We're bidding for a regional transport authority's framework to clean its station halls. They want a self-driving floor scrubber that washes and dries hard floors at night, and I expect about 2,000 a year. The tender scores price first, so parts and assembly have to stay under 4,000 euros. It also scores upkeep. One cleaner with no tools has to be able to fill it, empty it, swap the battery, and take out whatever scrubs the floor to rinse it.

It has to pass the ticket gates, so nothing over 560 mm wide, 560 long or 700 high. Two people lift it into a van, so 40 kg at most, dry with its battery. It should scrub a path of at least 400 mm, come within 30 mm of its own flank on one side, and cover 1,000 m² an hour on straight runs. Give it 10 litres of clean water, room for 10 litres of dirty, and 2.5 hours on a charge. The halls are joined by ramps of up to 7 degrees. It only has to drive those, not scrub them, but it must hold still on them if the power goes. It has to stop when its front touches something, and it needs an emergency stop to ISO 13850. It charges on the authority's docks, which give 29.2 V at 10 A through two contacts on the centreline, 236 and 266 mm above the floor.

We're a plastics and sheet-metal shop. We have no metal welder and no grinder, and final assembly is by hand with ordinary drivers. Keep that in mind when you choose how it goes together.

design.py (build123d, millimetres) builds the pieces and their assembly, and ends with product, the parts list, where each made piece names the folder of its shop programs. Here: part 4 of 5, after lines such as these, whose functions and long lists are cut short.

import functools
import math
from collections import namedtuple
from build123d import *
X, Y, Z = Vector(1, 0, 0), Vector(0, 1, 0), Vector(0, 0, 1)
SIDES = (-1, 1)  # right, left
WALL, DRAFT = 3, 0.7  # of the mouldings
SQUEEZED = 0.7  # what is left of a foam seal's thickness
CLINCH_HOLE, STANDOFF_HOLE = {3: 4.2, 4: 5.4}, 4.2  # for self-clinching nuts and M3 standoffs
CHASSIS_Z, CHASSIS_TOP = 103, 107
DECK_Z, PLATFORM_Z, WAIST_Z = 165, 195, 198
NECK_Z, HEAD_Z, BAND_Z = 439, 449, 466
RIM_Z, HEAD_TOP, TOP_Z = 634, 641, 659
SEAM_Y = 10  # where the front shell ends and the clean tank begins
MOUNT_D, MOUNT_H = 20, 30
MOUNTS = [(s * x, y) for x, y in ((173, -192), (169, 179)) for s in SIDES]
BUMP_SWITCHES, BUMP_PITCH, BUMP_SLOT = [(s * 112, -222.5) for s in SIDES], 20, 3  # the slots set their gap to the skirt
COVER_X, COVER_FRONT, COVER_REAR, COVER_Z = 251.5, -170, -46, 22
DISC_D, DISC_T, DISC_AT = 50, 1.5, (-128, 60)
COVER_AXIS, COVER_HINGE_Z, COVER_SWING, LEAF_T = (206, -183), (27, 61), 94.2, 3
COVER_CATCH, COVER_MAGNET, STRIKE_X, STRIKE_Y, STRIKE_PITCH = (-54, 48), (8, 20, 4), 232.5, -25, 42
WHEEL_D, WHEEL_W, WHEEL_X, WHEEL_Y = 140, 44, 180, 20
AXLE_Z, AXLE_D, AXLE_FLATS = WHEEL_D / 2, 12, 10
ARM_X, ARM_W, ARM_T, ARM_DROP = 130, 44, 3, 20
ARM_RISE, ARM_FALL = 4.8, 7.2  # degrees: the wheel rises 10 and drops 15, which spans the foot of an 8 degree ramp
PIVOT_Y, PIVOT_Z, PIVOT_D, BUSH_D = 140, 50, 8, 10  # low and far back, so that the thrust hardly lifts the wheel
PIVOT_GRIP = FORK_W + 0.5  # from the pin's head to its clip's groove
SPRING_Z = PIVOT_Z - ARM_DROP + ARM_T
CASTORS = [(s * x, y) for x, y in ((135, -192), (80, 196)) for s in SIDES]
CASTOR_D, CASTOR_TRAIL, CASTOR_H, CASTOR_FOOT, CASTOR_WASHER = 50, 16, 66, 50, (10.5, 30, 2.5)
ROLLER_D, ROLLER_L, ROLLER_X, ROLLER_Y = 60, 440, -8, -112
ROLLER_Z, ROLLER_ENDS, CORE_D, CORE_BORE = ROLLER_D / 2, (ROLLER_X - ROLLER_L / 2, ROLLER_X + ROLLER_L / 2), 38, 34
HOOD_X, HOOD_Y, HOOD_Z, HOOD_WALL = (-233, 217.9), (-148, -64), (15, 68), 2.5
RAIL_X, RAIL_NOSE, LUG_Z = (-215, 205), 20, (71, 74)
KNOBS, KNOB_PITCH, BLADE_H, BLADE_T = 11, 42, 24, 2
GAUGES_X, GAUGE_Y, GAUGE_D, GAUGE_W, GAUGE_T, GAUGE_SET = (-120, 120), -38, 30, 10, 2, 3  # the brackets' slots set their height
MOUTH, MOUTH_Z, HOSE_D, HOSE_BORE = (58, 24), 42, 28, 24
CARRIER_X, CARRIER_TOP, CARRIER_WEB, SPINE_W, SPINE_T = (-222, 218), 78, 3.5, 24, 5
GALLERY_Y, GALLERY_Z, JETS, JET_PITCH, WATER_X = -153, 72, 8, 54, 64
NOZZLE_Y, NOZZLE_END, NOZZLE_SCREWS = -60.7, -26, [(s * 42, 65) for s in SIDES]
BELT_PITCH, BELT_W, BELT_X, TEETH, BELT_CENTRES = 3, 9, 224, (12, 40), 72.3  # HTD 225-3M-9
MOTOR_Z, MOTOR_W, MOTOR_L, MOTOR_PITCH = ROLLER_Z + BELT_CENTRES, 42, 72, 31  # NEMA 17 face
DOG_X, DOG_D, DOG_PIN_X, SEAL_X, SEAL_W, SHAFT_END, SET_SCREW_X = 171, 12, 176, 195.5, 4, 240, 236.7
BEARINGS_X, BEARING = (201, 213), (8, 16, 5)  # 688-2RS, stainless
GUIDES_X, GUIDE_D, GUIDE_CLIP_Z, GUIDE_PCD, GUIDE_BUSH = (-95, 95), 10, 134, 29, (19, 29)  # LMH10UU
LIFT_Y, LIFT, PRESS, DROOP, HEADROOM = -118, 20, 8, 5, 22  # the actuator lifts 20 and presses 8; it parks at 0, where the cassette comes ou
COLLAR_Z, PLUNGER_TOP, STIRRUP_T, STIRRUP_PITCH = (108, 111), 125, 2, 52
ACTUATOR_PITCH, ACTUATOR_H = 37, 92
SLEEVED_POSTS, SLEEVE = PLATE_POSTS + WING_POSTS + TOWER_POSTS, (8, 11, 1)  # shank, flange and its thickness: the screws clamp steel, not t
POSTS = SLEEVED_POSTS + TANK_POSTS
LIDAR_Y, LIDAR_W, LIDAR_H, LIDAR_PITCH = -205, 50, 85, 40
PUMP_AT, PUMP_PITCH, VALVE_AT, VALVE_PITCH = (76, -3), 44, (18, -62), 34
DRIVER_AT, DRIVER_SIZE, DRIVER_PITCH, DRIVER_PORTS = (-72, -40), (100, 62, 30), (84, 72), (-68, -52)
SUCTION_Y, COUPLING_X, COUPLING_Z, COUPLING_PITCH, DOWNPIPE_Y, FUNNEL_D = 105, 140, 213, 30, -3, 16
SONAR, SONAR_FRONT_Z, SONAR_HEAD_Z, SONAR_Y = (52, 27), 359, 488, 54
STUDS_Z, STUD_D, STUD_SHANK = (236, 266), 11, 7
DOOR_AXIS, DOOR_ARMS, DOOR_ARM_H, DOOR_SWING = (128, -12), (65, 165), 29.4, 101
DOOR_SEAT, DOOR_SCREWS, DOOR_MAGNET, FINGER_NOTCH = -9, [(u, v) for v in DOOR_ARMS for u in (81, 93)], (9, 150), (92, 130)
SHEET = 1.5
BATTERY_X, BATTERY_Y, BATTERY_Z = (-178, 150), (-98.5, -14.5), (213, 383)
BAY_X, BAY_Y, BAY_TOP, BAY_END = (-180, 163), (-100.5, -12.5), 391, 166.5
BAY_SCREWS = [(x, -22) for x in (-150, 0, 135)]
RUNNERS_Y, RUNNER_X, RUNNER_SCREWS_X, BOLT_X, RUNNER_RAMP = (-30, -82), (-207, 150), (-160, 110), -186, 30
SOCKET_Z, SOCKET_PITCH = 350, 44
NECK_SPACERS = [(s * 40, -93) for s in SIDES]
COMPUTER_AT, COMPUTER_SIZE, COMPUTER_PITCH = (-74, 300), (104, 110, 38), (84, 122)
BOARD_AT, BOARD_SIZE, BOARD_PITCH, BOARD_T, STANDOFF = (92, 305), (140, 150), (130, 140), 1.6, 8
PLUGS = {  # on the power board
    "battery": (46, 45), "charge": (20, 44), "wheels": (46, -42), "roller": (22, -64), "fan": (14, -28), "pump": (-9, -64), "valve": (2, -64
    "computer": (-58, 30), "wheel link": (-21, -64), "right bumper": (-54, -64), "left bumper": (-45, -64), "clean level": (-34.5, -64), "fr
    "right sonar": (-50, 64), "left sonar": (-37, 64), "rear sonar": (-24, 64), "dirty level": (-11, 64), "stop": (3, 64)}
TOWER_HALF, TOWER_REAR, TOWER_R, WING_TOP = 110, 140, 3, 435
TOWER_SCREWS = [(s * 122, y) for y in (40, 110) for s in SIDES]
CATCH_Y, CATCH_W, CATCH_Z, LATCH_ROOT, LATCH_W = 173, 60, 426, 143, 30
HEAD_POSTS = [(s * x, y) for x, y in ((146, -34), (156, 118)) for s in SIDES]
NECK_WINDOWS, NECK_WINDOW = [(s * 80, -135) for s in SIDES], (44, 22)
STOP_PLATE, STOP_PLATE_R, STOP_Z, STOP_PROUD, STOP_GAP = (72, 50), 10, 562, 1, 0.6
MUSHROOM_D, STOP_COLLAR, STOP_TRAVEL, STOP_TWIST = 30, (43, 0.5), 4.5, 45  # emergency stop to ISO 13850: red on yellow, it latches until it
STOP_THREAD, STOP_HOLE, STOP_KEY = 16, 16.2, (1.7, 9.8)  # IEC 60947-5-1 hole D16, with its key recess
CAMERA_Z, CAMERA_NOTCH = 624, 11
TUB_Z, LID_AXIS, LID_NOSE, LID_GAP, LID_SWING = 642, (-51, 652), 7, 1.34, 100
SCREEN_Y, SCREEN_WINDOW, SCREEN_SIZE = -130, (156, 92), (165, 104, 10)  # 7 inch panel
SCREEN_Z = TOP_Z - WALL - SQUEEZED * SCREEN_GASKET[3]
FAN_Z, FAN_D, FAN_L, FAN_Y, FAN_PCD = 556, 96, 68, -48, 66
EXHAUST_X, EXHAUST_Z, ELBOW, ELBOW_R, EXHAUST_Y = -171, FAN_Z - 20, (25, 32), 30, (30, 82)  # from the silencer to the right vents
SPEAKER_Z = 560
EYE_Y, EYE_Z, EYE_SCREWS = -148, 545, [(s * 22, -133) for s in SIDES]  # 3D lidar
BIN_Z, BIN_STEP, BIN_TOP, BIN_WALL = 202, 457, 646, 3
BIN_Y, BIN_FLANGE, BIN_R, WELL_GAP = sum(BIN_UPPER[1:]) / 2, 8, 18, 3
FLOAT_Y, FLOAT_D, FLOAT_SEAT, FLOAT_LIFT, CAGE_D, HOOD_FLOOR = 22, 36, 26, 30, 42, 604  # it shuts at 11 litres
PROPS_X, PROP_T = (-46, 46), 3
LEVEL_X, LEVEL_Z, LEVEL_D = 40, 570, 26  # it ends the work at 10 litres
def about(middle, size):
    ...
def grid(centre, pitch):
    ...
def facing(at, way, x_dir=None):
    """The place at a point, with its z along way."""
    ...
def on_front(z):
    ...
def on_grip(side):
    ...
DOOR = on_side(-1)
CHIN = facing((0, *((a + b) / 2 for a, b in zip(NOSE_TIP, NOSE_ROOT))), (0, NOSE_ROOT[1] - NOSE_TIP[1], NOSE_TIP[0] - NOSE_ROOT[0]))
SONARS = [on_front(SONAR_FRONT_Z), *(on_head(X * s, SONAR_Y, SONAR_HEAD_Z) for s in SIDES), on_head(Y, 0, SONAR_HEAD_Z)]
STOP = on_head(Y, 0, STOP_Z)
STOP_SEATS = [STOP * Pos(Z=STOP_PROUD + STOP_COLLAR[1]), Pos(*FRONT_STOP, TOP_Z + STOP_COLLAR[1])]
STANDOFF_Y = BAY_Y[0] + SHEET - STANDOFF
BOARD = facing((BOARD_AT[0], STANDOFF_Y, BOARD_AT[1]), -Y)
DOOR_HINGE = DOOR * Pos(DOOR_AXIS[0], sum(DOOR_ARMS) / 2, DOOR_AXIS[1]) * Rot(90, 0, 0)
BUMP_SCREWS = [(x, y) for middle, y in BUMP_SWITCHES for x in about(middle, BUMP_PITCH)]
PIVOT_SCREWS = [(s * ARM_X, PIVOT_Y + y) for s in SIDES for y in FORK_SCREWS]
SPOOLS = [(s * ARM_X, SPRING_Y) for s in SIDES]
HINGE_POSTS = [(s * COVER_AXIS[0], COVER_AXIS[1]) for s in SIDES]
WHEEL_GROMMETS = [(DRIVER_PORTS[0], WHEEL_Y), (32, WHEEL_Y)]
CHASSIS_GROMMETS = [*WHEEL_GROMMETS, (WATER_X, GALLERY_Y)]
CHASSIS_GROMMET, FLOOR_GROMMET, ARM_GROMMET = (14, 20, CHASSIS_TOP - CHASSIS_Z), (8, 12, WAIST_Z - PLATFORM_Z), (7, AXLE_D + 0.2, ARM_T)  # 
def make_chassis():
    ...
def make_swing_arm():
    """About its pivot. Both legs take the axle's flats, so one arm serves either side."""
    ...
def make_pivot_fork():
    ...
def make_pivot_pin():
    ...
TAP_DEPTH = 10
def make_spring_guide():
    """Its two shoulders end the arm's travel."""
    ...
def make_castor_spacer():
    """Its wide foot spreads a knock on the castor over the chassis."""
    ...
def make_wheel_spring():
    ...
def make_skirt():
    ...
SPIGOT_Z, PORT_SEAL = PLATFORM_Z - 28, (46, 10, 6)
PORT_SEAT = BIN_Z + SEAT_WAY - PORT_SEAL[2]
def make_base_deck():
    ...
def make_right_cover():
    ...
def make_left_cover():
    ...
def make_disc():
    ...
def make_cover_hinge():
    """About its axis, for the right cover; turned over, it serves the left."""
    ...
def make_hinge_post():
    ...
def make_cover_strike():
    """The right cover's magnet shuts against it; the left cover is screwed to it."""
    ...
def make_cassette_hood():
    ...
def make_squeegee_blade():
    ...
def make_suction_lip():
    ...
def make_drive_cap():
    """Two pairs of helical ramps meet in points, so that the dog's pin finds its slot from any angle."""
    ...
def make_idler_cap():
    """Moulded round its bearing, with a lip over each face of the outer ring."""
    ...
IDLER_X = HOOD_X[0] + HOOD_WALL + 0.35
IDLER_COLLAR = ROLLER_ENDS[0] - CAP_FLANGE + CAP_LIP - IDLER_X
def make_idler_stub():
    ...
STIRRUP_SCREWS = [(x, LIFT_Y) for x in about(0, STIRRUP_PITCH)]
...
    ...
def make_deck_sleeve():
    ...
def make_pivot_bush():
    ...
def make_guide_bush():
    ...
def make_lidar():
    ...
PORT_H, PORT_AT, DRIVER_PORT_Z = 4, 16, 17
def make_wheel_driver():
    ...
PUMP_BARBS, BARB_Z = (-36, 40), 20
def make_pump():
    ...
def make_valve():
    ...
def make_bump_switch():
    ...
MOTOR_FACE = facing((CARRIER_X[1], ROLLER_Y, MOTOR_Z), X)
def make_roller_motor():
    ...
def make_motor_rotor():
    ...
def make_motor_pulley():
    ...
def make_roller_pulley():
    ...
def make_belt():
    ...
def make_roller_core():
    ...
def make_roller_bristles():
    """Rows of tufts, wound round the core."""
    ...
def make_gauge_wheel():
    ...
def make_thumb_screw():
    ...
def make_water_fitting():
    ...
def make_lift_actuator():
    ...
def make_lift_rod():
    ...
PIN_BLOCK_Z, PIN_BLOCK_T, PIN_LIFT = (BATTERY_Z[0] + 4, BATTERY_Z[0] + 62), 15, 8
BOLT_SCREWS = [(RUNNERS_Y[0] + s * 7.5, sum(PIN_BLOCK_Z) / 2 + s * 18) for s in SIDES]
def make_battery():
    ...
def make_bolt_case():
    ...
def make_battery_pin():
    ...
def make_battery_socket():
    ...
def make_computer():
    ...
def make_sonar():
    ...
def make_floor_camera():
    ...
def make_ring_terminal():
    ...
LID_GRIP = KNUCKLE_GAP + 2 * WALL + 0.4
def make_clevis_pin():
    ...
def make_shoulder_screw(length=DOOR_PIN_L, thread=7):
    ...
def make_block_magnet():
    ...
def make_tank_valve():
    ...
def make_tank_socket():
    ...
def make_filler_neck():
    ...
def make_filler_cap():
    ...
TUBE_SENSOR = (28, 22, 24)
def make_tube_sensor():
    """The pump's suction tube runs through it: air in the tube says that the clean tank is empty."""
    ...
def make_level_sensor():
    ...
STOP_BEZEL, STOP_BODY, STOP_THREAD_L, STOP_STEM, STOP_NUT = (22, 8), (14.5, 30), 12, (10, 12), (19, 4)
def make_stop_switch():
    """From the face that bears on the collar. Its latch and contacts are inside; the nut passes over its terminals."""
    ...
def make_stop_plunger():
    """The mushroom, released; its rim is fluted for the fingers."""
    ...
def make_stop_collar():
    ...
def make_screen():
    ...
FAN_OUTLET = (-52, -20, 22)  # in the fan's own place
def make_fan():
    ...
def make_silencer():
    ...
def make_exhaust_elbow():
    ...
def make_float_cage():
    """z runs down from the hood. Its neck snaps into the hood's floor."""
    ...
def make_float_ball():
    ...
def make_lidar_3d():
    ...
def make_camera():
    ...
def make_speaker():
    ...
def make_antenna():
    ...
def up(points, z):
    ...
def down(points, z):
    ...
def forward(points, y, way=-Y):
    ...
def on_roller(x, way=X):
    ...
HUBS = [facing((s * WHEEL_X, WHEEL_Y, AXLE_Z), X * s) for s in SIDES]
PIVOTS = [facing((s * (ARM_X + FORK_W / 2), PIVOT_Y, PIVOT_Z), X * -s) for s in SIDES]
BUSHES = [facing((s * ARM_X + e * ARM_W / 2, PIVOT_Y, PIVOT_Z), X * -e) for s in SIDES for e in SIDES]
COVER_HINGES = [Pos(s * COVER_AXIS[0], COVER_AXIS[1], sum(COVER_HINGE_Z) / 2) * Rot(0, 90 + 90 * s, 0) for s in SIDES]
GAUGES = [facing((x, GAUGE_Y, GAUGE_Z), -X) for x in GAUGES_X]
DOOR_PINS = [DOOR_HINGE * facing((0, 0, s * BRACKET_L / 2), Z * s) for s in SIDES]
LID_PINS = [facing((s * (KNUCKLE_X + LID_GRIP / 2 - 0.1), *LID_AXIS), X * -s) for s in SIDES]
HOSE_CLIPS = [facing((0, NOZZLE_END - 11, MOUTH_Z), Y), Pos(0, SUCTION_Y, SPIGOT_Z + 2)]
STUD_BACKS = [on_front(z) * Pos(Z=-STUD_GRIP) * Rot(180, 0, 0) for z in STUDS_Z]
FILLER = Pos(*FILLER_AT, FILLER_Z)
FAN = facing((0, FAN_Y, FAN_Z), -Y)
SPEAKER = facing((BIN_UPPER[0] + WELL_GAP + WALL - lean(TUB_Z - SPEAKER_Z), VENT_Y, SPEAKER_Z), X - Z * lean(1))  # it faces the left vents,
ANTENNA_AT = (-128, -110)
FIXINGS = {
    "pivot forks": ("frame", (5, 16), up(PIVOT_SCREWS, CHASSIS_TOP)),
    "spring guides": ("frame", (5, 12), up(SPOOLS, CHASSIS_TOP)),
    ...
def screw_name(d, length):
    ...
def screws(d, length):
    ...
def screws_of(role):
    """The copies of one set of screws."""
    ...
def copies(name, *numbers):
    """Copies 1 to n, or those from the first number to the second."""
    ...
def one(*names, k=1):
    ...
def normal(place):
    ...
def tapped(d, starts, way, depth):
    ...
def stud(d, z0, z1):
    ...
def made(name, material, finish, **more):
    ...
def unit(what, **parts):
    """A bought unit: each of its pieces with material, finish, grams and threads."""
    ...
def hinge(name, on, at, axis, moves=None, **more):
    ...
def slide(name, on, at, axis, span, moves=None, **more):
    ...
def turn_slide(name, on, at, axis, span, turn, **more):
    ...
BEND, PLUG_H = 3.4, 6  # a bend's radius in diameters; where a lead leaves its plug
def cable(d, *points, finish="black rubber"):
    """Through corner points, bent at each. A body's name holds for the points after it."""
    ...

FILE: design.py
def plug(name, y, pin=0):
    """From a plug on the power board, forward as far as y."""
    x, top, z = (BOARD * Pos(PLUGS[name][0] + pin, PLUGS[name][1], BOARD_T + PLUG_H)).position
    return [(x, top, z), (x, y, z)]


def to_base(name, x, y, z, drop=26):
    """From a plug down through the left window of the floor, as far as z."""
    start = plug(name, y)
    return [*start, (x, y, start[0][2] - drop), (x, y, z)]


def to_head(start, x, z):
    """On through a window of the neck, as far as z."""
    return [*start, (x, NECK_WINDOWS[0][1], NECK_Z - 12), (x, NECK_WINDOWS[0][1], z)]


def port(x):
    """Up from a socket on top of the computer."""
    return [(x, PORT_Y, COMPUTER_AT[1] + COMPUTER_SIZE[1] / 2 + PORT_H), (x, PORT_Y, BAY_TOP)]


def lead(place, start, end):
    """The last run to a unit, in the unit's own place."""
    return [tuple((place * Pos(*p)).position) for p in (start, end)]


PORT_Y, UP_Y = STANDOFF_Y - PORT_AT, NECK_WINDOWS[0][1]
DRIVER_Y, DRIVER_Z = about(DRIVER_AT[1], DRIVER_SIZE[1] + 2 * PORT_H), CHASSIS_TOP + DRIVER_PORT_Z
WATER_Z, PACK_Y, TUBE = CHASSIS_TOP + BARB_Z, sum(BATTERY_Y) / 2, "clear"
AXLE_END = WHEEL_X + HUB_END
CABLES = [
    # supply
    cable(7, *plug("battery", -152), (192, -152, SOCKET_Z), (192, PACK_Y, SOCKET_Z), (BAY_END - SHEET, PACK_Y, SOCKET_Z)),
    *[cable(3.5, *plug("charge", -160, pin), *lead(back, (42, 0, 4), (14, 0, 2.5)), finish=finish) for back, pin, finish in zip(STUD_BACKS, (2.5, -2.5), ("red rubber", "black rubber"))],
    cable(4, *plug("computer", -129), (COMPUTER_AT[0] + COMPUTER_SIZE[0] / 2, -129, BOARD_AT[1] + PLUGS["computer"][1])),
    # drives
    cable(7, *to_base("wheels", 37, -145, 150, 22), (DRIVER_PORTS[0], -145, 150), (DRIVER_PORTS[0], -96, DRIVER_Z), (DRIVER_PORTS[0], DRIVER_Y[0], DRIVER_Z)),
    cable(3.5, *to_base("wheel link", 34, -135, 160), (DRIVER_PORTS[1], -140, 160), (DRIVER_PORTS[1], -96, DRIVER_Z), (DRIVER_PORTS[1], DRIVER_Y[0], DRIVER_Z)),
    cable(6, (DRIVER_PORTS[0], DRIVER_Y[1], DRIVER_Z), (*WHEEL_GROMMETS[0], DRIVER_Z), (*WHEEL_GROMMETS[0], AXLE_Z), "right arm", (-AXLE_END + 28, WHEEL_Y, AXLE_Z), (-AXLE_END - 12, WHEEL_Y, AXLE_Z)),
    cable(6, (DRIVER_PORTS[1], DRIVER_Y[1], DRIVER_Z), (DRIVER_PORTS[1], WHEEL_Y, DRIVER_Z), (*WHEEL_GROMMETS[1], DRIVER_Z), (*WHEEL_GROMMETS[1], AXLE_Z), "left arm", (AXLE_END - 28, WHEEL_Y, AXLE_Z), (AXLE_END + 12, WHEEL_Y, AXLE_Z)),
    cable(5, *to_base("roller", 49, -145, 140), (84, -141, 140), "head", (128, -126, MOTOR_Z + 15), (CARRIER_X[1] - MOTOR_L, -126, MOTOR_Z + 15)),
    cable(4, *plug("lift", -130), (0, -130, BOARD_AT[1] + PLUGS["lift"][1]), (0, LIFT_Y - 6, WAIST_Z + ACTUATOR_H + 8), (0, LIFT_Y - 6, WAIST_Z + ACTUATOR_H)),
    cable(3, *to_base("pump", 42, -135, 168), (42, -60, 168), (54, PUMP_AT[1], 168), (54, PUMP_AT[1], CHASSIS_TOP + 36)),
    cable(3, *to_base("valve", 50, -135, 182), (*VALVE_AT, 182), (*VALVE_AT, CHASSIS_TOP + 46)),
    cable(5, *to_head(plug("fan", -142), 96, FAN_Z), (0, UP_Y, FAN_Z), (0, FAN_Y - FAN_L, FAN_Z)),
    # stop and bumper
    cable(4, *to_head(plug("stop", -128), 89, 520), *lead(STOP_SEATS[1], (-3.5, 0, -140), (-3.5, 0, -STOP_BODY[1]))),
    cable(4, *lead(STOP_SEATS[1], (3.5, 0, -STOP_BODY[1]), (3.5, 0, -140)), (170, -90, 520), (170, 118, 520), (128, 162, STOP_Z), *lead(STOP, (-40, 0, -26), (-STOP_BODY[0] / 2, 0, -26))),
    cable(2.5, *to_base("right bumper", 34, -127, 114), (22, -152, 114), (BUMP_SWITCHES[0][0], -152, 114), (BUMP_SWITCHES[0][0], BUMP_SWITCHES[0][1] + 8, CHASSIS_TOP + 4)),
    cable(2.5, *to_base("left bumper", 42, -127, 114), (BUMP_SWITCHES[1][0], -152, 114), (BUMP_SWITCHES[1][0], BUMP_SWITCHES[1][1] + 8, CHASSIS_TOP + 4)),
    # sensors on the power board
    cable(3, *to_base("clean level", 50, -127, 175), (50, -8, 175), (80, DOWNPIPE_Y, 178), (COUPLING_X - TUBE_SENSOR[0] / 2, DOWNPIPE_Y, 178)),
    cable(3, *to_head(plug("dirty level", -128), 82, 532), (170, -84, 532), (170, 118, 532), (128, 162, LEVEL_Z), *lead(LEVEL, (45, 0, 10), (LEVEL_D / 2, 0, 10))),
    cable(2.5, *plug("front sonar", -160), *lead(SONARS[0], (50, 0, -10), (24, 0, -10))),
    cable(2.5, *to_head(plug("right sonar", -128), 63, 476), (-140, UP_Y, 476), *lead(SONARS[1], (140, 0, -11), (24, 0, -11))),
    cable(2.5, *to_head(plug("left sonar", -128), 69, SONAR_HEAD_Z), *lead(SONARS[2], (-140, 0, -11), (-24, 0, -11))),
    cable(2.5, *to_head(plug("rear sonar", -128), 75, 508), (170, -84, 508), (170, 118, 508), (128, 162, 496), *lead(SONARS[3], (-70, 0, -11), (-24, 0, -11))),
    # sensors, screen and sound on the computer
    cable(4, (-42, PORT_Y, COMPUTER_AT[1] - COMPUTER_SIZE[1] / 2 - PORT_H), (-42, PORT_Y, 226), (-42, -133, 206), (-42, -133, 126), (0, -152, 126), (0, LIDAR_Y + LIDAR_W / 2, 126)),
    cable(3, *port(-50), (-60, -190, 400), *lead(CHIN, (-50, 0, -15), (-33.5, 0, -11))),
    cable(4, *to_head(port(-62), -64, 500), (-64, -165, 520), (-64, -165, EYE_Z), (-32, -165, EYE_Z)),
    cable(3, *to_head(port(-74), -72, 560), (-72, -165, CAMERA_Z), (-11, -165, CAMERA_Z)),
    cable(4, *to_head(port(-86), -80, 580), (-60, SCREEN_Y, 600), (-60, SCREEN_Y, SCREEN_Z - SCREEN_SIZE[2])),
    cable(2.5, *to_head(port(-98), -88, 498), (-40, -124, 498), (140, -124, 498), (160, -60, SPEAKER_Z), (160, -20, SPEAKER_Z), *lead(SPEAKER, (-50, 0, 7), (-23, 0, 7))),
    cable(2, *to_head(port(-110), -96, 466), (*ANTENNA_AT, 466), (*ANTENNA_AT, HEAD_Z + 1)),
    # clean water: tank, pump, valve, spray gallery; then the suction hose
    cable(6, (COUPLING_X, DOWNPIPE_Y, COUPLING_Z - 11), (COUPLING_X, DOWNPIPE_Y, WATER_Z), (PUMP_AT[0] + PUMP_BARBS[1] - 7, PUMP_AT[1], WATER_Z), finish=TUBE),
    cable(6, (PUMP_AT[0] + PUMP_BARBS[0] + 7, PUMP_AT[1], WATER_Z), (VALVE_AT[0], PUMP_AT[1], WATER_Z), (VALVE_AT[0], VALVE_AT[1] + 11, WATER_Z), finish=TUBE),
    cable(6, (VALVE_AT[0], VALVE_AT[1] - 11, WATER_Z), (VALVE_AT[0], -100, WATER_Z), (WATER_X, -100, 150), (WATER_X, GALLERY_Y, 150), "head", (WATER_X, GALLERY_Y, CARRIER_TOP + 6), finish=TUBE),
    cable(HOSE_D + 4, "head", (0, NOZZLE_END - 12, MOUTH_Z), "frame", (0, SUCTION_Y, MOUTH_Z), (0, SUCTION_Y, SPIGOT_Z + 14), finish="grey rubber"),
]


if __name__ == "__main__":
    assembly = Compound(children=[
        Pos() * make_chassis(),  # Chassis-1
        *[Pos(s * ARM_X, PIVOT_Y, PIVOT_Z) * make_pivot_fork() for s in SIDES],  # Pivot fork
        *[place * make_nut(5, 8, 4.7, 1.5) for place in down(PIVOT_SCREWS, CHASSIS_Z - ARM_T)],  # Fork nut
        *[Pos(s * ARM_X, PIVOT_Y, PIVOT_Z) * make_swing_arm() for s in SIDES],  # Swing arm
        *[place * make_pivot_bush() for place in BUSHES],  # Pivot bush
        *[place * make_pivot_pin() for place in PIVOTS],  # Pivot pin
        *[place * Pos(Z=PIVOT_GRIP + 0.05) * Rot(0, 0, 180) * make_clip(6) for place in PIVOTS],  # Pivot clip
        *[place * make_spring_guide() for place in down(SPOOLS, CHASSIS_Z)],  # Spring guide
        *[place * make_wheel_spring() for place in up(SPOOLS, SPRING_Z)],  # Wheel spring
        *[hub * make_hub_stator() for hub in HUBS],  # Hub stator
        *[hub * Rot(0, 0, 360 * k / HUB_SLOTS) * make_hub_coil() for hub in HUBS for k in range(HUB_SLOTS)],  # Hub coil
        *[hub * Pos(Z=z) * make_ring(HUB_BEARING[0], 20.4, HUB_BEARING[2]) for hub in HUBS for z in HUB_BEARINGS_Z],  # Hub inner ring
        *[hub * Pos(Z=z) * make_ring(20.5, *HUB_BEARING[1:]) for hub in HUBS for z in HUB_BEARINGS_Z],  # Hub outer ring
        *[hub * make_hub_magnets() for hub in HUBS],  # Hub magnets
        *[hub * Pos(Z=BRAKE_Z[0]) * make_hub_brake() for hub in HUBS],  # Hub brake
        *[hub * Pos(Z=BRAKE_Z[1] - 1.5) * make_brake_disc() for hub in HUBS],  # Brake disc
        *[hub * make_hub_shell() for hub in HUBS],  # Hub shell
        *[hub * make_tyre() for hub in HUBS],  # Tyre
        *[hub * Pos(Z=HUB_SHOULDER - ARM_T - 10.8) * make_nut(12, 18, 10.8) for hub in HUBS],  # Axle nut
        *[facing((s * (ARM_X - ARM_W / 2 + ARM_T), WHEEL_Y, AXLE_Z), X * -s) * make_grommet(*ARM_GROMMET) for s in SIDES],  # Arm grommet
        *[place * make_grommet(*CHASSIS_GROMMET) for place in up(CHASSIS_GROMMETS, CHASSIS_Z)],  # Chassis grommet
        *[place * make_castor_spacer() for place in up(CASTORS, CASTOR_H)],  # Castor spacer
        *[place * make_castor_stem() for place in up(CASTORS, 0)],  # Castor stem
        *[place * make_castor_fork() for place in up(CASTORS, 0)],  # Castor fork
        *[facing((x, y + CASTOR_TRAIL, CASTOR_D / 2), X) * make_castor_wheel() for x, y in CASTORS],  # Castor wheel
        *[place * make_ring(*CASTOR_WASHER) for place in up(CASTORS, CHASSIS_TOP)],  # Castor washer
        *[place * make_nut(10, 16, 8.4, 3) for place in up(CASTORS, CHASSIS_TOP + CASTOR_WASHER[2])],  # Castor nut
        *[place * make_spacer(5, 8, PLATFORM_Z - WALL - CHASSIS_TOP) for place in up(POSTS, CHASSIS_TOP)],  # Deck post
        *[place * make_deck_sleeve() for place in up(SLEEVED_POSTS, PLATFORM_Z - WALL)],  # Deck sleeve
        *[place * make_rubber_mount() for place in up(MOUNTS, CHASSIS_TOP)],  # Rubber mount
        *[place * make_bump_switch() for place in up(BUMP_SWITCHES, CHASSIS_TOP)],  # Bump switch
        *[place * make_nut(3, 5.5, 2.4, 1.6) for place in down(BUMP_SCREWS, CHASSIS_Z)],  # Switch nut
        *[Pos(x, ROLLER_Y, CHASSIS_TOP) * make_guide_bush() for x in GUIDES_X],  # Guide bush
        Pos(0, LIDAR_Y, CHASSIS_TOP) * make_lidar(),  # Lidar-1
        Pos(*DRIVER_AT, CHASSIS_TOP) * make_wheel_driver(),  # Wheel driver-1
        Pos(*PUMP_AT, CHASSIS_TOP) * make_pump(),  # Pump-1
        Pos(*VALVE_AT, CHASSIS_TOP) * make_valve(),  # Water valve-1
        Pos() * make_head_carrier(),  # Head carrier-1
        *[facing((x, GALLERY_Y, GALLERY_Z), X * s) * make_set_screw(5) for x, s in zip(CARRIER_X, SIDES)],  # Gallery plug
        Pos(WATER_X, GALLERY_Y, CARRIER_TOP) * make_water_fitting(),  # Water fitting-1
        *[Pos(X=x) * make_gauge_bracket() for x in GAUGES_X],  # Gauge bracket
        *[place * make_gauge_wheel() for place in GAUGES],  # Gauge wheel
        *[place * make_shoulder_screw(GAUGE_W, 8) for place in GAUGES],  # Gauge axle
        *[place * facing((0, 0, -GAUGE_T), -Z) * make_nut(4, 7, 3.2, 1.8) for place in GAUGES],  # Gauge axle nut
        *[Pos(x, ROLLER_Y, CARRIER_TOP) * make_guide_post() for x in GUIDES_X],  # Guide post
        *[Pos(x, ROLLER_Y, GUIDE_CLIP_Z + 0.05) * Rot(0, 0, 90) * make_clip(8) for x in GUIDES_X],  # Guide clip
        Pos(0, LIFT_Y, CARRIER_TOP) * make_lift_stirrup(),  # Lift stirrup-1
        *[place * make_clinch_nut(4) for place in up(STIRRUP_SCREWS, CARRIER_TOP + STIRRUP_T) + down(FLOOR_NUTS, PLATFORM_Z) + down(TOWER_SCREWS, TOWER_TOP - SHEET)],  # Clinch nut
        Pos(0, LIFT_Y, CARRIER_TOP) * make_load_spring(),  # Load spring-1
        facing((0, LIFT_Y, CARRIER_TOP - SPINE_T), -Z) * make_set_screw(SEAT_D, 10),  # Spring seat-1
        facing((0, LIFT_Y, PLUNGER_TOP), -Z) * make_lift_plunger(),  # Lift plunger-1
        Pos(0, LIFT_Y, WAIST_Z) * make_lift_actuator(),  # Lift actuator-1
        Pos(0, LIFT_Y, PLUNGER_TOP) * make_lift_rod(),  # Lift rod-1
        facing((0, NOZZLE_Y, MOUTH_Z), Y) * make_suction_nozzle(),  # Suction nozzle-1
        facing((0, NOZZLE_Y, MOUTH_Z), -Y) * make_nozzle_gasket(),  # Nozzle gasket-1
        *[place * make_ring(HOSE_D + 4, HOSE_D + 6.4, 10) for place in HOSE_CLIPS],  # Hose clip
        facing((CARRIER_X[1], 0, 0), X) * make_drive_plate(),  # Drive plate-1
        on_roller(CARRIER_X[1], -X) * Rot(0, 0, 180) * make_bearing_housing(),  # Bearing housing-1
        on_roller(SEAL_X) * make_ring(10, BEARING[1] + 0.2, SEAL_W),  # Shaft seal-1
        on_roller(BEARINGS_X[0] + BEARING[2]) * make_bearing_spacer(),  # Bearing spacer-1
        *[on_roller(x) * make_ring(BEARING[0], 10.6, BEARING[2]) for x in (*BEARINGS_X, IDLER_X + IDLER_COLLAR)],  # Bearing inner ring
        *[on_roller(x) * make_ring(10.7, *BEARING[1:]) for x in (*BEARINGS_X, IDLER_X + IDLER_COLLAR)],  # Bearing outer ring
        on_roller(DOG_X) * make_drive_shaft(),  # Drive shaft-1
        Pos(DOG_PIN_X, ROLLER_Y, ROLLER_Z - 10) * make_plug(3, 20, 0.3),  # Dog pin-1
        on_roller(CARRIER_X[1]) * make_roller_pulley(),  # Roller pulley-1
        Pos(SET_SCREW_X, ROLLER_Y, ROLLER_Z + BEARING[0] / 2 - DIMPLE_DEPTH + 4.7) * make_set_screw(4),  # Pulley screw-1
        MOTOR_FACE * make_roller_motor(),  # Roller motor-1
        MOTOR_FACE * make_motor_rotor(),  # Motor rotor-1
        MOTOR_FACE * make_motor_pulley(),  # Motor pulley-1
        on_roller(BELT_X) * make_belt(),  # Belt-1
        Pos() * make_cassette_hood(),  # Cassette hood-1
        facing((ROLLER_X, HOOD_Y[1] + BLADE_T, 0), -Y) * make_squeegee_blade(),  # Squeegee blade-1
        Pos() * make_suction_lip(),  # Suction lip-1
        on_roller(ROLLER_ENDS[0]) * make_roller_core(),  # Roller core-1
        on_roller(ROLLER_ENDS[0]) * make_roller_bristles(),  # Roller bristles-1
        on_roller(ROLLER_ENDS[0]) * make_idler_cap(),  # Idler cap-1
        on_roller(ROLLER_ENDS[1], -X) * make_drive_cap(),  # Drive cap-1
        on_roller(IDLER_X) * make_idler_stub(),  # Idler stub-1
        on_roller(HOOD_X[0] + 0.15, -X) * make_thumb_screw(),  # Thumb screw-1
        Pos() * make_skirt(),  # Skirt-1
        *[place * make_hinge_post() for place in down(HINGE_POSTS, CHASSIS_Z)],  # Hinge post
        *[place * Rot(0, 0, 90) * make_clip(6) for place in down(HINGE_POSTS, COVER_HINGE_Z[0] - 0.05)],  # Hinge clip
        *[Pos(0, STRIKE_Y) * Rot(0, 0, 90 - 90 * s) * make_cover_strike() for s in SIDES],  # Cover strike
        *[place * make_cover_hinge() for place in COVER_HINGES],  # Cover hinge
        Pos() * make_right_cover(),  # Right cover-1
        Pos() * make_left_cover(),  # Left cover-1
        *[facing((s * (COVER_X - 1), *DISC_AT), X * s) * make_disc() for s in SIDES],  # Disc
        facing((-STRIKE_X, *COVER_CATCH), -X) * make_block_magnet(),  # Cover magnet-1
        DOOR * Pos(*DOOR_MAGNET, -WING_DEPTH) * make_plug(8, 3),  # Door magnet-1
        Pos() * make_base_deck(),  # Base deck-1
        Pos(0, SUCTION_Y, PORT_SEAT) * make_port_seal(),  # Port seal-1
        facing((COUPLING_X, DOWNPIPE_Y, PLATFORM_Z - WALL), -Z) * make_tube_sensor(),  # Tube sensor-1
        LEVEL * make_level_sensor(),  # Level sensor-1
        Pos() * make_body_floor(),  # Body floor-1
        Pos(COUPLING_X, DOWNPIPE_Y, PLATFORM_Z) * make_grommet(*FLOOR_GROMMET),  # Floor grommet-1
        *[Pos(0, y, WAIST_Z) * make_battery_runner() for y in RUNNERS_Y],  # Battery runner
        *[place * make_sunk_screw(4, 20) for place in up(RUNNER_SCREWS, BATTERY_Z[0])],  # Runner screw
        Pos() * make_tower(),  # Tower-1
        facing((COUPLING_X, SEAM_Y - SHEET, COUPLING_Z), -Y) * make_tank_socket(),  # Tank socket-1
        Pos() * make_battery_bay(),  # Battery bay-1
        Pos() * make_bay_wall(),  # Bay wall-1
        *[place * make_clinch_nut(3) for place in down(BAY_SCREWS, BAY_TOP - 2 * SHEET)],  # Wall nut
        *[place * make_ring(3, STANDOFF_HOLE, STANDOFF) for place in forward(BAY_STANDOFFS, BAY_Y[0] + SHEET) + forward(COUPLING_SCREWS, SEAM_Y)],  # Standoff
        *[place * make_spacer(4, 7, TOWER_TOP - BAY_TOP) for place in up(NECK_SPACERS, BAY_TOP)],  # Neck spacer
        BOARD * make_power_board(),  # Power board-1
        facing((COMPUTER_AT[0], STANDOFF_Y, COMPUTER_AT[1]), -Y) * make_computer(),  # Computer-1
        facing((BAY_END - SHEET, sum(BATTERY_Y) / 2, SOCKET_Z), -X) * make_battery_socket(),  # Battery socket-1
        Pos() * make_battery(),  # Battery-1
        Pos() * make_bolt_case(),  # Bolt case-1
        Pos(BOLT_X, RUNNERS_Y[0], PIN_BLOCK_Z[1]) * make_battery_pin(),  # Battery pin-1

        Pos() * make_front_shell(),  # Front shell-1
        *[place * make_sonar() for place in SONARS],  # Sonar
        CHIN * make_floor_camera(),  # Floor camera-1
        *[on_front(z) * make_charging_stud() for z in STUDS_Z],  # Charging stud
        *[place * make_ring_terminal() for place in STUD_BACKS],  # Ring terminal
        DOOR * make_battery_door(),  # Battery door-1
        *[DOOR_HINGE * Pos(Z=s * (BRACKET_L + DOOR_PIN_L) / 2) * make_door_hinge() for s in SIDES],  # Door hinge
        DOOR_HINGE * make_door_bracket(),  # Door bracket-1
        *[place * make_shoulder_screw() for place in DOOR_PINS],  # Door pin
        Pos() * make_clean_tank(),  # Clean tank-1
        Pos() * make_tank_bottom(),  # Tank bottom-1
        *[on_grip(s) * make_grip_base() for s in SIDES],  # Grip base
        *[on_grip(s) * make_tank_grip() for s in SIDES],  # Tank grip
        TANK_OUTLET * make_tank_valve(),  # Tank valve-1
        FILLER * make_filler_neck(),  # Filler neck-1
        FILLER * make_filler_cap(),  # Filler cap-1
        Pos() * make_neck(),  # Neck-1
        *[place * make_head_post() for place in up(HEAD_POSTS, HEAD_Z)],  # Head post
        Pos() * make_fan_bracket(),  # Fan bracket-1
        FAN * make_fan(),  # Fan-1
        FAN * facing(FAN_OUTLET, -X) * make_silencer(),  # Silencer-1
        Pos(Z=EXHAUST_Z) * make_exhaust_elbow(),  # Exhaust elbow-1
        EXHAUST * make_exhaust_box(),  # Exhaust box-1
        DUCT * make_fan_duct(),  # Fan duct-1
        GASKET_SEAT * make_duct_gasket(),  # Duct gasket-1
        Pos() * make_sensor_bracket(),  # Sensor bracket-1
        facing((0, EYE_Y, EYE_Z), -Y) * make_lidar_3d(),  # Lidar 3D-1
        facing((0, EYE_Y, CAMERA_Z), -Y) * make_camera(),  # Camera-1
        Pos(*ANTENNA_AT, HEAD_Z) * make_antenna(),  # Antenna-1
        Pos() * make_head_shell(),  # Head shell-1
        SPEAKER * make_speaker(),  # Speaker-1
        STOP * make_stop_cup(),  # Stop cup-1
        *[place * make_stop_collar() for place in STOP_SEATS],  # Stop collar
        *[place * make_stop_switch() for place in STOP_SEATS],  # Stop switch
        *[place * make_stop_plunger() for place in STOP_SEATS],  # Stop plunger
        *[place * Pos(Z=-STOP_COLLAR[1] - WALL - STOP_NUT[1]) * make_nut(STOP_THREAD, *STOP_NUT) for place in STOP_SEATS],  # Stop nut
        Pos() * make_band(),  # Band-1
        Pos() * make_top_deck(),  # Top deck-1
        facing((0, SCREEN_Y, TOP_Z - WALL), -Z) * make_screen_gasket(),  # Screen gasket-1
        Pos(0, SCREEN_Y, SCREEN_Z) * make_screen(),  # Screen-1
        Pos() * make_recovery_tank(),  # Recovery tank-1
        Pos(0, SUCTION_Y, RISER_Z) * make_riser(),  # Riser-1
        *[facing((x - PROP_T / 2, 0, 0), X) * make_tank_prop() for x in PROPS_X],  # Tank prop
        FLOAT_HOOD * make_float_hood(),  # Float hood-1
        FLOAT_SEAT_AT * make_float_cage(),  # Float cage-1
        FLOAT_SEAT_AT * Pos(Z=BALL_SEATED + FLOAT_LIFT) * make_float_ball(),  # Float ball-1
        FLOAT_SEAT_AT * Pos(Z=2) * make_air_filter(),  # Air filter-1
        Pos(0, BIN_Y, BIN_TOP) * make_tank_seal(),  # Tank seal-1
        Pos(0, BIN_Y, BIN_TOP + SQUEEZED * BIN_SEAL_T) * make_tank_lid(),  # Tank lid-1
        Pos() * make_lid(),  # Lid-1
        *[place * make_clevis_pin() for place in LID_PINS],  # Lid pin
        *[place * Pos(Z=LID_GRIP + 0.02) * make_clip(3.2) for place in LID_PINS],  # Lid clip
        Pos() * make_rim(),  # Rim-1
        *screws(3, 6),  # Screw M3x6
        *screws(3, 8),  # Screw M3x8
        *screws(3, 16),  # Screw M3x16
        *screws(3, 20),  # Screw M3x20
        *screws(4, 6),  # Screw M4x6
        *screws(4, 8),  # Screw M4x8
        *screws(4, 10),  # Screw M4x10
        *screws(4, 12),  # Screw M4x12
        *screws(4, 30),  # Screw M4x30
        *screws(5, 12),  # Screw M5x12
        *screws(5, 16),  # Screw M5x16
        *screws(6, 10),  # Screw M6x10
        *screws(2.9, 9.5),  # Tapping screw 2.9x9.5
        *screws(3.9, 13),  # Tapping screw 3.9x13
        *screws(3.9, 25),  # Tapping screw 3.9x25
    ])

    SILVER, BLACK, DARK, ORANGE = "#b9bec7 paint", "#141416 plastic", "#3f4248 plastic", "#ff6a00 plastic"
    STAINLESS, FREE_STAINLESS = "stainless steel 304", "stainless steel 303"
    SHEET_ALU, BAR_ALU, EXTRUDED_ALU = "aluminium 5052-H32", "aluminium 6061-T6", "aluminium 6063-T6"
    HANDS = ("right", "left")
    CASTOR_NAMES = [f"{end} {hand} castor" for end in ("front", "rear") for hand in HANDS]
    DOOR_LINE = (DOOR_HINGE.position, -normal(DOOR_HINGE))
    NUTS, STANDOFFS = copies("Clinch nut", len(STIRRUP_SCREWS + FLOOR_NUTS + TOWER_SCREWS)), copies("Standoff", len(BAY_STANDOFFS + COUPLING_SCREWS))
    CLINCHED = {"Lift stirrup-1": NUTS[:2], "Body floor-1": NUTS[2:-4], "Tower-1": NUTS[-4:] + STANDOFFS[-2:], "Battery bay-1": STANDOFFS[:-2], "Bay wall-1": copies("Wall nut", 3)}

    def hub_fixed(k):
        return [*one("Hub stator", "Hub brake", k=k), *copies("Hub coil", HUB_SLOTS * (k - 1) + 1, HUB_SLOTS * k), *copies("Hub inner ring", 2 * k - 1, 2 * k)]

    def hub_turning(k):
        return [*one("Tyre", "Hub shell", "Hub magnets", "Brake disc", k=k), *copies("Hub outer ring", 2 * k - 1, 2 * k)]

    def bearing(k):
        return one("Bearing inner ring", "Bearing outer ring", k=k)

    bodies = {
        "frame": ["Chassis-1"],
        **{f"{hand} arm": [*one("Swing arm", "Axle nut", "Arm grommet", k=k), *copies("Pivot bush", 2 * k - 1, 2 * k), *hub_fixed(k)] for k, hand in enumerate(HANDS, 1)},
        **{f"{hand} wheel": hub_turning(k) for k, hand in enumerate(HANDS, 1)},
        **{name: [f"Castor fork-{k}"] for k, name in enumerate(CASTOR_NAMES, 1)},
        **{f"{name} wheel": [f"Castor wheel-{k}"] for k, name in enumerate(CASTOR_NAMES, 1)},
        "head lift": one("Lift rod", "Lift plunger"),
        "head": [*one("Head carrier", "Water fitting", "Lift stirrup", "Load spring", "Suction nozzle", "Nozzle gasket", "Drive plate", "Bearing housing", "Shaft seal",
                      "Roller motor", "Belt", "Hose clip"), *CLINCHED["Lift stirrup-1"], *copies("Gallery plug", 2), *copies("Guide post", 2), *copies("Guide clip", 2), *copies("Bearing outer ring", 2),
                 "Spring seat-1", *copies("Gauge bracket", 2), *copies("Gauge axle", 2), *copies("Gauge axle nut", 2)],
        **{f"{hand} gauge": [f"Gauge wheel-{k}"] for k, hand in enumerate(HANDS, 1)},
        "roller motor": one("Motor rotor", "Motor pulley"),
        "roller drive": [*one("Drive shaft", "Dog pin", "Bearing spacer", "Roller pulley", "Pulley screw"), *copies("Bearing inner ring", 2)],
        "cassette": [*one("Cassette hood", "Squeegee blade", "Suction lip", "Idler stub", "Thumb screw"), "Bearing inner ring-3"],
        "roller": [*one("Roller core", "Roller bristles", "Idler cap", "Drive cap"), "Bearing outer ring-3"],
        "right cover": one("Right cover", "Cover hinge", "Disc", "Cover magnet"),
        "door": [*one("Battery door", "Door magnet"), *copies("Door hinge", 2)],
        "battery": one("Battery", "Bolt case"),
        "battery pin": ["Battery pin-1"],
        "clean tank": [*one("Clean tank", "Tank bottom", "Tank valve", "Filler neck", "Filler cap"), *copies("Grip base", 2), *copies("Tank grip", 2)],
        "recovery tank": [*one("Recovery tank", "Riser", "Float hood", "Float cage", "Air filter", "Tank seal", "Tank lid"), *copies("Tank prop", 2)],
        "float": ["Float ball-1"],
        "lid": ["Lid-1"],
        "stop": ["Stop plunger-1"],
        "front stop": ["Stop plunger-2"],
    }
    for role, (body, size, places) in FIXINGS.items():
        bodies[body] += screws_of(role)

    product = {
        "name": "Autonomous floor scrubber",
        "yearly": 2000,
        "pieces": {
            **made("Chassis", SHEET_ALU, "aluminium"),
            **made("Pivot fork", "mild steel S235", "zinc steel"),
            **made("Swing arm", "structural steel S355", "zinc steel"),
            **made("Pivot pin", FREE_STAINLESS, "stainless steel"),
            **made("Spring guide", BAR_ALU, "aluminium"),
            **made("Wheel spring", STAINLESS, "stainless steel"),
            **made("Castor spacer", BAR_ALU, "aluminium"),
            **made("Head carrier", EXTRUDED_ALU, "aluminium"),
            **made("Guide post", "hardened shaft steel", "chrome"),
            **made("Gauge bracket", STAINLESS, "stainless steel"),
            **made("Lift stirrup", "galvanised steel DX51D", "zinc steel"),
            **made("Load spring", STAINLESS, "stainless steel"),
            **made("Lift plunger", BAR_ALU, "aluminium"),
            **made("Suction nozzle", "ABS", BLACK),
            **made("Nozzle gasket", "foam", "black foam"),
            **made("Drive plate", STAINLESS, "stainless steel"),
            **made("Bearing housing", BAR_ALU, "aluminium"),
            **made("Bearing spacer", BAR_ALU, "aluminium"),
            **made("Drive shaft", FREE_STAINLESS, "stainless steel"),
            **made("Cassette hood", "PP-GF30", "#c8923c plastic"),
            **made("Squeegee blade", "rubber NR", "#7a2a20 rubber"),
            **made("Suction lip", "rubber EPDM", "black rubber"),
            **made("Idler cap", "PP-GF30", "white plastic"),
            **made("Drive cap", "PP-GF30", "white plastic"),
            **made("Idler stub", FREE_STAINLESS, "stainless steel"),
            **made("Skirt", "ABS", SILVER),
            **made("Hinge post", FREE_STAINLESS, "stainless steel"),
            **made("Cover strike", "galvanised steel DX51D", "zinc steel"),
            **made("Cover hinge", EXTRUDED_ALU, "aluminium"),
            **made("Right cover", "PA6", "#5c616b plastic"),
            **made("Left cover", "PA6", "#5c616b plastic"),
            **made("Disc", "rubber EPDM", "#f5a800 rubber"),
            **made("Base deck", "ABS", "#26282b plastic"),
            **made("Port seal", "foam", "black foam"),
            **made("Body floor", SHEET_ALU, "black paint"),
            **made("Battery runner", "acetal (POM)", BLACK),
            **made("Tower", "steel DC01", "black paint"),
            **made("Battery bay", "galvanised steel DX51D", "zinc steel"),
            **made("Bay wall", "galvanised steel DX51D", "zinc steel"),
            **made("Power board", "FR4", "green"),
            **made("Front shell", "ABS", SILVER),
            **made("Charging stud", "brass C360", "nickel"),
            **made("Battery door", "ABS", SILVER),
            **made("Door hinge", EXTRUDED_ALU, "aluminium"),
            **made("Door bracket", EXTRUDED_ALU, "aluminium"),
            **made("Clean tank", "ABS", SILVER),
            **made("Tank bottom", "ABS", DARK),
            **made("Grip base", "ABS", DARK),
            **made("Tank grip", "ABS", SILVER),
            **made("Neck", "ABS", BLACK),
            **made("Head post", BAR_ALU, "aluminium"),
            **made("Fan bracket", "galvanised steel DX51D", "zinc steel"),
            **made("Fan duct", "ABS", BLACK),
            **made("Exhaust box", "ABS", BLACK),
            **made("Duct gasket", "foam", "black foam"),
            **made("Air filter", "foam", "#d9822b foam"),
            **made("Sensor bracket", "galvanised steel DX51D", "zinc steel"),
            **made("Head shell", "ABS", SILVER),
            **made("Stop cup", "ABS", ORANGE),
            **made("Band", "PC", "#0a0a0c plastic"),
            **made("Top deck", "PC-ABS", DARK),
            **made("Screen gasket", "foam", "black foam"),
            **made("Recovery tank", "PP", "clear"),
            **made("Riser", "PP", DARK),
            **made("Tank prop", "PP", DARK),
            **made("Float hood", "PP", DARK),
            **made("Tank seal", "foam", "grey foam"),
            **made("Tank lid", "ABS", "#243642 plastic"),
            **made("Lid", "PC-ABS", DARK),
            **made("Rim", "PC-ABS", ORANGE),
            **{screw_name(d, length): {"bought": f"TAPPING {d}x{length}" if d in PAN_HEADS else f"ISO7380 M{d}x{length}", "finish": "stainless steel"} for body, (d, length), places in FIXINGS.values()},
            **{name: {"bought": what, "finish": "stainless steel"} for name, what in {
                "Runner screw": "ISO10642 M4x20", "Pulley screw": "ISO4026 M4x5", "Gallery plug": "ISO4026 M5x5", "Spring seat": "ISO4026 M10x10",
                "Gauge axle nut": "ISO10511 M4", "Fork nut": "ISO7040 M5", "Switch nut": "ISO10511 M3",
                "Pivot clip": "DIN6799 6", "Guide clip": "DIN6799 8", "Hinge clip": "DIN6799 6", "Lid clip": "DIN6799 3.2", "Dog pin": "ISO2338 3x20",
                "Bearing inner ring": "BEARING 688", "Bearing outer ring": "BEARING 688"}.items()},
            **{name: {"bought": what} for name, what in {
                "Axle nut": "ISO4032 M12", "Castor nut": "ISO7040 M10", "Door magnet": "MAGNET 8x3", "Clinch nut": "CLINCH M4", "Wall nut": "CLINCH M3", "Standoff": f"STANDOFF M3x{STANDOFF}"}.items()},
            **unit("hub motor 5.5 inch, brushless, 24 V 150 W, 5 N m, with 1024-line encoder, sealed bearings and spring-applied brake 4 N m, 24 V 6 W",
                   Hub_stator=("steel", "steel", 820, stud(12, HUB_END, HUB_SHOULDER)), Hub_coil=("copper", "copper", 15), Hub_inner_ring=("steel", "steel", 10), Hub_outer_ring=("steel", "steel", 20),
                   Hub_magnets=("steel", "steel", 300), Hub_shell=("aluminium", "aluminium", 480), Tyre=("polyurethane", "#2b2b2b rubber", 270),
                   Hub_brake=("steel", "blackened steel", 105), Brake_disc=("steel", "steel", 20)),
            **unit("swivel castor 50 mm, 40 kg, stem M10 x 60", Castor_stem=("steel", "zinc steel", 75, stud(10, CASTOR_H, STEM_TOP)), Castor_fork=("steel", "zinc steel", 95),
                   Castor_wheel=("polyurethane", "grey plastic", 40)),
            **unit("linear actuator 24 V 12 W, 100 N, 10 mm/s, 30 stroke, self-locking lead screw, guided rod, end switches, 10k potentiometer", Lift_actuator=("aluminium", "aluminium", 210), Lift_rod=("stainless steel", "stainless steel", 60, tapped(4, [(0, 0, 0)], Z, TAP_DEPTH))),
            **unit("brushless motor 42 mm, 24 V 60 W, 3000 rpm, 0.18 N m, with Hall sensors and driver",
                   Roller_motor=("steel", "black paint", 480, tapped(3, grid((0, 0), (MOTOR_PITCH, MOTOR_PITCH)), -Z, 7)), Motor_rotor=("steel", "steel", 110)),
            **unit("roller brush 60 x 440, nylon bristles on a PP core", Roller_core=("PP", BLACK, 90), Roller_bristles=("nylon", "#2f62b0 plastic", 190)),
            **unit("emergency stop switch 16 mm to IEC 60947-5-5, red 30 mm mushroom, self-latching, turn to release, two positively opening NC contacts, 3 A (DC-13: 30 V 1 A), IP65",
                   Stop_switch=("plastic", BLACK, 10, stud(STOP_THREAD, -WALL, -STOP_THREAD_L)), Stop_plunger=("plastic", "#d0121b plastic", 6)),
            **unit("yellow legend plate 43 mm, plain, for a 16 mm hole", Stop_collar=("PA6", "#ffd500 plastic", 0.7)),
            **unit("panel lock nut M16 x 1", Stop_nut=("PA6", BLACK, 0.5, tapped(STOP_THREAD, [(0, 0, 0)], Z, STOP_NUT[1]))),
            **unit("filler neck with screw cap and one-way vent, 40 mm", Filler_neck=("ABS", BLACK, 9, stud(40, 1.5, 10)), Filler_cap=("PP", "#2f62b0 plastic", 9, tapped(40, [(0, 0, 2)], Z, 8))),
            **unit("flanged polymer plain bush 8 x 10 x 4", Pivot_bush=("acetal", "grey plastic", 0.4)),
            **unit("large washer ISO 7093, 10.5 x 30 x 2.5", Castor_washer=("steel", "zinc steel", 12)),
            **unit("flanged compression limiter for M5, 8 x 3", Deck_sleeve=("stainless steel", "stainless steel", 1.2)),
            **unit("linear ball bushing with oval flange 10 x 19 x 29, stainless, sealed", Guide_bush=("stainless steel", "stainless steel", 52)),
            **unit("hexagon spacer M5 x 85, tapped through", Deck_post=("steel", "zinc steel", 24, tapped(5, [(0, 0, 0)], Z, 85))),
            **unit("hexagon spacer M4 x 55, tapped through", Neck_spacer=("steel", "zinc steel", 13, tapped(4, [(0, 0, 0)], Z, 55))),
            **unit("waisted rubber mount 20 x 30, M6 both ends", Rubber_mount=("rubber", "black rubber", 22, tapped(6, [(0, 0, 0)], Z, 9) + tapped(6, [(0, 0, MOUNT_H)], -Z, 9))),
            **unit("sealed microswitch 24 V 3 A", Bump_switch=("plastic", BLACK, 8)),
            **unit("2D lidar, 270 degrees, 12 V 3 W", Lidar=("plastic", "#0a0a0c plastic", 190, tapped(4, grid((0, 0), (LIDAR_PITCH, LIDAR_PITCH)), Z, 9))),
            **unit("solid-state 3D lidar, 12 V 5 W", Lidar_3D=("aluminium", BLACK, 210, tapped(3, [(x, 0) for x, z in EYE_BOLTS[:2]], Z, 8))),
            **unit("USB camera module 5 V 1 W", Camera=("plastic", BLACK, 20, tapped(3, [(x, 0) for x, z in EYE_BOLTS[2:]], Z, 8))),
            **unit("time-of-flight camera, USB, 5 V 2 W", Floor_camera=("plastic", "#0a0a0c plastic", 25)),
            **unit("twin ultrasonic sensor, snap-in, 5 V 0.1 W", Sonar=("plastic", "#8f949c plastic", 22)),
            **unit("capacitive level sensor with self-adhesive flange, 5 V", Level_sensor=("plastic", "white plastic", 8)),
            **unit("capacitive liquid sensor for 6 mm tube, self-adhesive, 5 V", Tube_sensor=("plastic", "white plastic", 12)),
            **unit("dual servo driver for hub motors, 24 V, 2 x 10 A, RS-485, sealed", Wheel_driver=("aluminium", "black paint", 380)),
            **unit("fanless navigation computer 12 V 15 W with Wi-Fi, LTE and inertial sensor", Computer=("aluminium", "aluminium", 620)),
            **unit("7 inch touchscreen 5 V 3 W", Screen=("glass", "#060608 plastic", 270)),
            **unit("loudspeaker 4 ohm 3 W, self-adhesive", Speaker=("plastic", BLACK, 25)),
            **unit("self-adhesive Wi-Fi and LTE antenna", Antenna=("plastic", BLACK, 2)),
            **unit("diaphragm pump 24 V 6 W, 250 ml/min", Pump=("plastic", "white plastic", 130)),
            **unit("solenoid valve 24 V 3 W, normally closed", Water_valve=("plastic", "white plastic", 70)),
            **unit("wet-and-dry bypass blower, brushless with driver, 24 V 120 W, 8 kPa", Fan=("plastic", DARK, 640, tapped(4, [(x, z - FAN_Z) for x, z in FAN_SCREWS], Z, 9) + tapped(26, [FAN_OUTLET], X, 10))),
            **unit("exhaust silencer M26 x 1.5, with 25 mm spigot", Silencer=("plastic", BLACK, 30, stud(26, 0, -8))),
            **unit("silicone hose elbow 90 degrees, 25 x 32", Exhaust_elbow=("silicone", "black rubber", 55)),
            **unit("float shut-off for wet vacuums, snap-in cage with hollow 36 mm ball", Float_cage=("PP", "white plastic", 14), Float_ball=("PP", "#d9822b plastic", 7)),
            **unit("LiFePO4 battery pack 25.6 V 30 Ah with protection board, thermistor and on/off button", Battery=("PC-ABS", "#2a2c30 plastic", 6500, tapped(3, [(BATTERY_X[0], y, z) for y, z in BOLT_SCREWS], X, 8))),
            **unit("blind-mate battery socket 40 A", Battery_socket=("plastic", BLACK, 35, tapped(3, [(x, 0) for x in about(0, SOCKET_PITCH)], Z, 9))),
            **unit("sprung slide bolt 6 mm, 8 lift, with knob", Bolt_case=("aluminium", "#3f4248 paint", 40), Battery_pin=("stainless steel", "stainless steel", 22)),
            **unit("valved tank plug with strainer, 4 mm bore", Tank_valve=("ABS", "white plastic", 5)),
            **unit("elbow socket with funnel and O-ring for the tank plug, 4 mm bore", Tank_socket=("acetal", "white plastic", 6)),
            **unit("push-in fitting M5 for 6 mm tube", Water_fitting=("brass", "nickel", 6, stud(5, 0, -3.5))),
            **unit("timing pulley HTD 3M, 12 teeth, flanged, 5 mm D bore", Motor_pulley=("aluminium", "aluminium", 3)),
            **unit("timing pulley HTD 3M, 40 teeth, 8 mm bore", Roller_pulley=("aluminium", "aluminium", 32, tapped(4, [(0, 4, SET_SCREW_X - CARRIER_X[1])], Y, 5))),
            **unit("timing belt HTD 225-3M-9", Belt=("rubber", "black rubber", 6)),
            **unit("shaft seal 10 x 16 x 4, NBR", Shaft_seal=("rubber NBR", "black rubber", 1)),
            **unit("knurled thumb screw DIN 464 M5x10", Thumb_screw=("stainless steel", "stainless steel", 16, stud(5, 0, -10))),
            **{f"{name} grommet": {"bought": "rubber grommet {:.0f} x {:.0f} x {:.0f}".format(*size), "material": "rubber EPDM", "finish": "black rubber", "grams": 1}
               for name, size in (("Chassis", CHASSIS_GROMMET), ("Floor", FLOOR_GROMMET), ("Arm", ARM_GROMMET))},
            **unit("grooved clevis pin 4 x 14", Lid_pin=("stainless steel", "stainless steel", 1.6)),
            **unit("shoulder screw 5 x 30, M4", Door_pin=("stainless steel", "stainless steel", 6.5, stud(4, 0, -7))),
            **unit("shoulder screw 5 x 10, M4", Gauge_axle=("stainless steel", "stainless steel", 3.5, stud(4, 0, -8))),
            **unit("plain-bore wheel 30 x 10, 5 mm bore, non-marking", Gauge_wheel=("acetal", "grey plastic", 8)),
            **unit("block magnet 20 x 8 x 4, NdFeB, nickel plated, 30 N", Cover_magnet=("steel", "nickel", 5)),
            **unit("spring band hose clip 32 mm", Hose_clip=("stainless steel", "stainless steel", 10)),
            **unit("ring terminal M3, 2.5 mm2", Ring_terminal=("copper", "tin", 1.5)),
        },
        "bodies": bodies,
        "joins": [
            *[[f"Pivot bush-{k}", f"Swing arm-{(k + 1) // 2}", "press"] for k in (1, 2, 3, 4)],
            *[[ring, "Bearing housing-1", "press"] for ring in ("Shaft seal-1", *copies("Bearing outer ring", 2))],
            *[[part, "Drive shaft-1", "press"] for part in ("Dog pin-1", *copies("Bearing inner ring", 2))],
            ["Motor pulley-1", "Motor rotor-1", "glue"], ["Bearing inner ring-3", "Idler stub-1", "press"], ["Idler cap-1", "Bearing outer ring-3", "overmould"],
            ["Idler cap-1", "Roller core-1", "weld"], ["Drive cap-1", "Roller core-1", "weld"],
            ["Squeegee blade-1", "Cassette hood-1", "snap"], ["Suction lip-1", "Cassette hood-1", "clamp"],
            ["Nozzle gasket-1", "Suction nozzle-1", "glue"], ["Port seal-1", "Base deck-1", "glue"], ["Duct gasket-1", "Fan duct-1", "glue"],
            ["Air filter-1", "Float cage-1", "press"], ["Float cage-1", "Float hood-1", "snap"],
            ["Exhaust box-1", "Head shell-1", "glue"], ["Exhaust elbow-1", "Silencer-1", "press"], ["Exhaust elbow-1", "Exhaust box-1", "press"],
            ["Disc-1", "Right cover-1", "glue"], ["Disc-2", "Left cover-1", "glue"], ["Cover magnet-1", "Right cover-1", "glue"], ["Door magnet-1", "Battery door-1", "glue"],
            *[[nut, sheet, "press"] for sheet, nuts in CLINCHED.items() for nut in nuts],  # clinched: the sheet flows into a groove of each shank
            *[[stud, "Front shell-1", "glue"] for stud in copies("Charging stud", 2)], ["Floor camera-1", "Front shell-1", "glue"], ["Sonar-1", "Front shell-1", "snap"],
            *[[sonar, "Head shell-1", "snap"] for sonar in copies("Sonar", 2, 4)], ["Stop cup-1", "Head shell-1", "glue"],
            ["Tube sensor-1", "Base deck-1", "glue"], ["Level sensor-1", "Top deck-1", "glue"], ["Speaker-1", "Top deck-1", "glue"], ["Antenna-1", "Neck-1", "glue"],
            ["Rim-1", "Top deck-1", "glue"], ["Screen gasket-1", "Top deck-1", "glue"],
            ["Tank bottom-1", "Clean tank-1", "weld"], *[[part, "Recovery tank-1", "weld"] for part in ("Riser-1", "Float hood-1", *copies("Tank prop", 2))],
            *[[base, "Clean tank-1", "weld"] for base in copies("Grip base", 2)],
            ["Tank valve-1", "Clean tank-1", "glue"], ["Filler neck-1", "Clean tank-1", "glue"],
            *[[grommet, "Chassis-1", "snap"] for grommet in copies("Chassis grommet", 3)], ["Floor grommet-1", "Body floor-1", "snap"],
            *[[f"Arm grommet-{k}", f"Swing arm-{k}", "snap"] for k in (1, 2)],
            ["Tank seal-1", "Tank lid-1", "glue"], ["Tank seal-1", "Recovery tank-1", "rests"],
        ],
        "joints": [
            *[hinge(f"{hand} arm", "frame", (s * ARM_X, PIVOT_Y, PIVOT_Z), X, range=[-ARM_RISE, ARM_FALL]) for s, hand in zip(SIDES, HANDS)],
            *[hinge(f"{hand} wheel", f"{hand} arm", hub.position, X) for hub, hand in zip(HUBS, HANDS)],
            *[hinge(name, "frame", (x, y, CASTOR_H), Z) for name, (x, y) in zip(CASTOR_NAMES, CASTORS)],
            *[hinge(f"{name} wheel", name, (x, y + CASTOR_TRAIL, CASTOR_D / 2), X) for name, (x, y) in zip(CASTOR_NAMES, CASTORS)],
            slide("head lift", "frame", (0, LIFT_Y, WAIST_Z), Z, [-PRESS, LIFT]),
            slide("head", "frame", (0, ROLLER_Y, CHASSIS_TOP), Z, [-DROOP, HEADROOM]),
            hinge("roller motor", "head", MOTOR_FACE.position, X),
            *[hinge(f"{hand} gauge", "head", place.position, X) for place, hand in zip(GAUGES, HANDS)],
            hinge("roller drive", "head", (BEARINGS_X[0], ROLLER_Y, ROLLER_Z), X),
            slide("cassette", "head", (0, ROLLER_Y, LUG_Z[0]), -X, [0, ROLLER_L], comes_out=True, after={"right cover": COVER_SWING}),
            hinge("roller", "cassette", (ROLLER_ENDS[0], ROLLER_Y, ROLLER_Z), X),
            hinge("right cover", "frame", COVER_HINGES[0].position, Z, range=[0, COVER_SWING]),
            hinge("door", "frame", *DOOR_LINE, range=[0, DOOR_SWING]),
            slide("battery", "frame", (0, sum(BATTERY_Y) / 2, BATTERY_Z[0]), -X, [0, 400], comes_out=True, after={"door": DOOR_SWING, "battery pin": PIN_LIFT}),
            slide("battery pin", "battery", (BOLT_X, RUNNERS_Y[0], PIN_BLOCK_Z[1]), Z, [0, PIN_LIFT], holds_by="hand"),
            slide("clean tank", "frame", (0, TOWER_REAR, PLATFORM_Z), Y, [0, 250], comes_out=True, after={"tank latch": LATCH_LIFT}),
            hinge("lid", "frame", (0, *LID_AXIS), X, range=[0, LID_SWING]),
            slide("recovery tank", "frame", (0, BIN_Y, BIN_STEP), Z, [0, 460], comes_out=True, holds_by="hand", after={"lid": LID_SWING}),
            slide("float", "recovery tank", FLOAT_SEAT_AT.position, -normal(FLOAT_SEAT_AT), [0, FLOAT_LIFT], holds_by="load"),
            turn_slide("stop", "frame", STOP.position, -normal(STOP), [0, STOP_TRAVEL], [0, STOP_TWIST], holds_by=one("Stop plunger", "Stop switch")),
            turn_slide("front stop", "frame", STOP_SEATS[1].position, -Z, [0, STOP_TRAVEL], [0, STOP_TWIST], holds_by=one("Stop plunger", "Stop switch", k=2)),
        ],
        "limbs": [{"name": "tank latch", "of": "Neck-1", "box": [[-LATCH_W / 2 - 1, LATCH_ROOT, LATCH_Z[0] - 1], [LATCH_W / 2 + 1, LATCH_TIP + 1, LATCH_Z[1] + 1]],
                   "at": [0, LATCH_ROOT, sum(LATCH_Z) / 2], "axis": list(X), "range": [0, LATCH_LIFT]}],
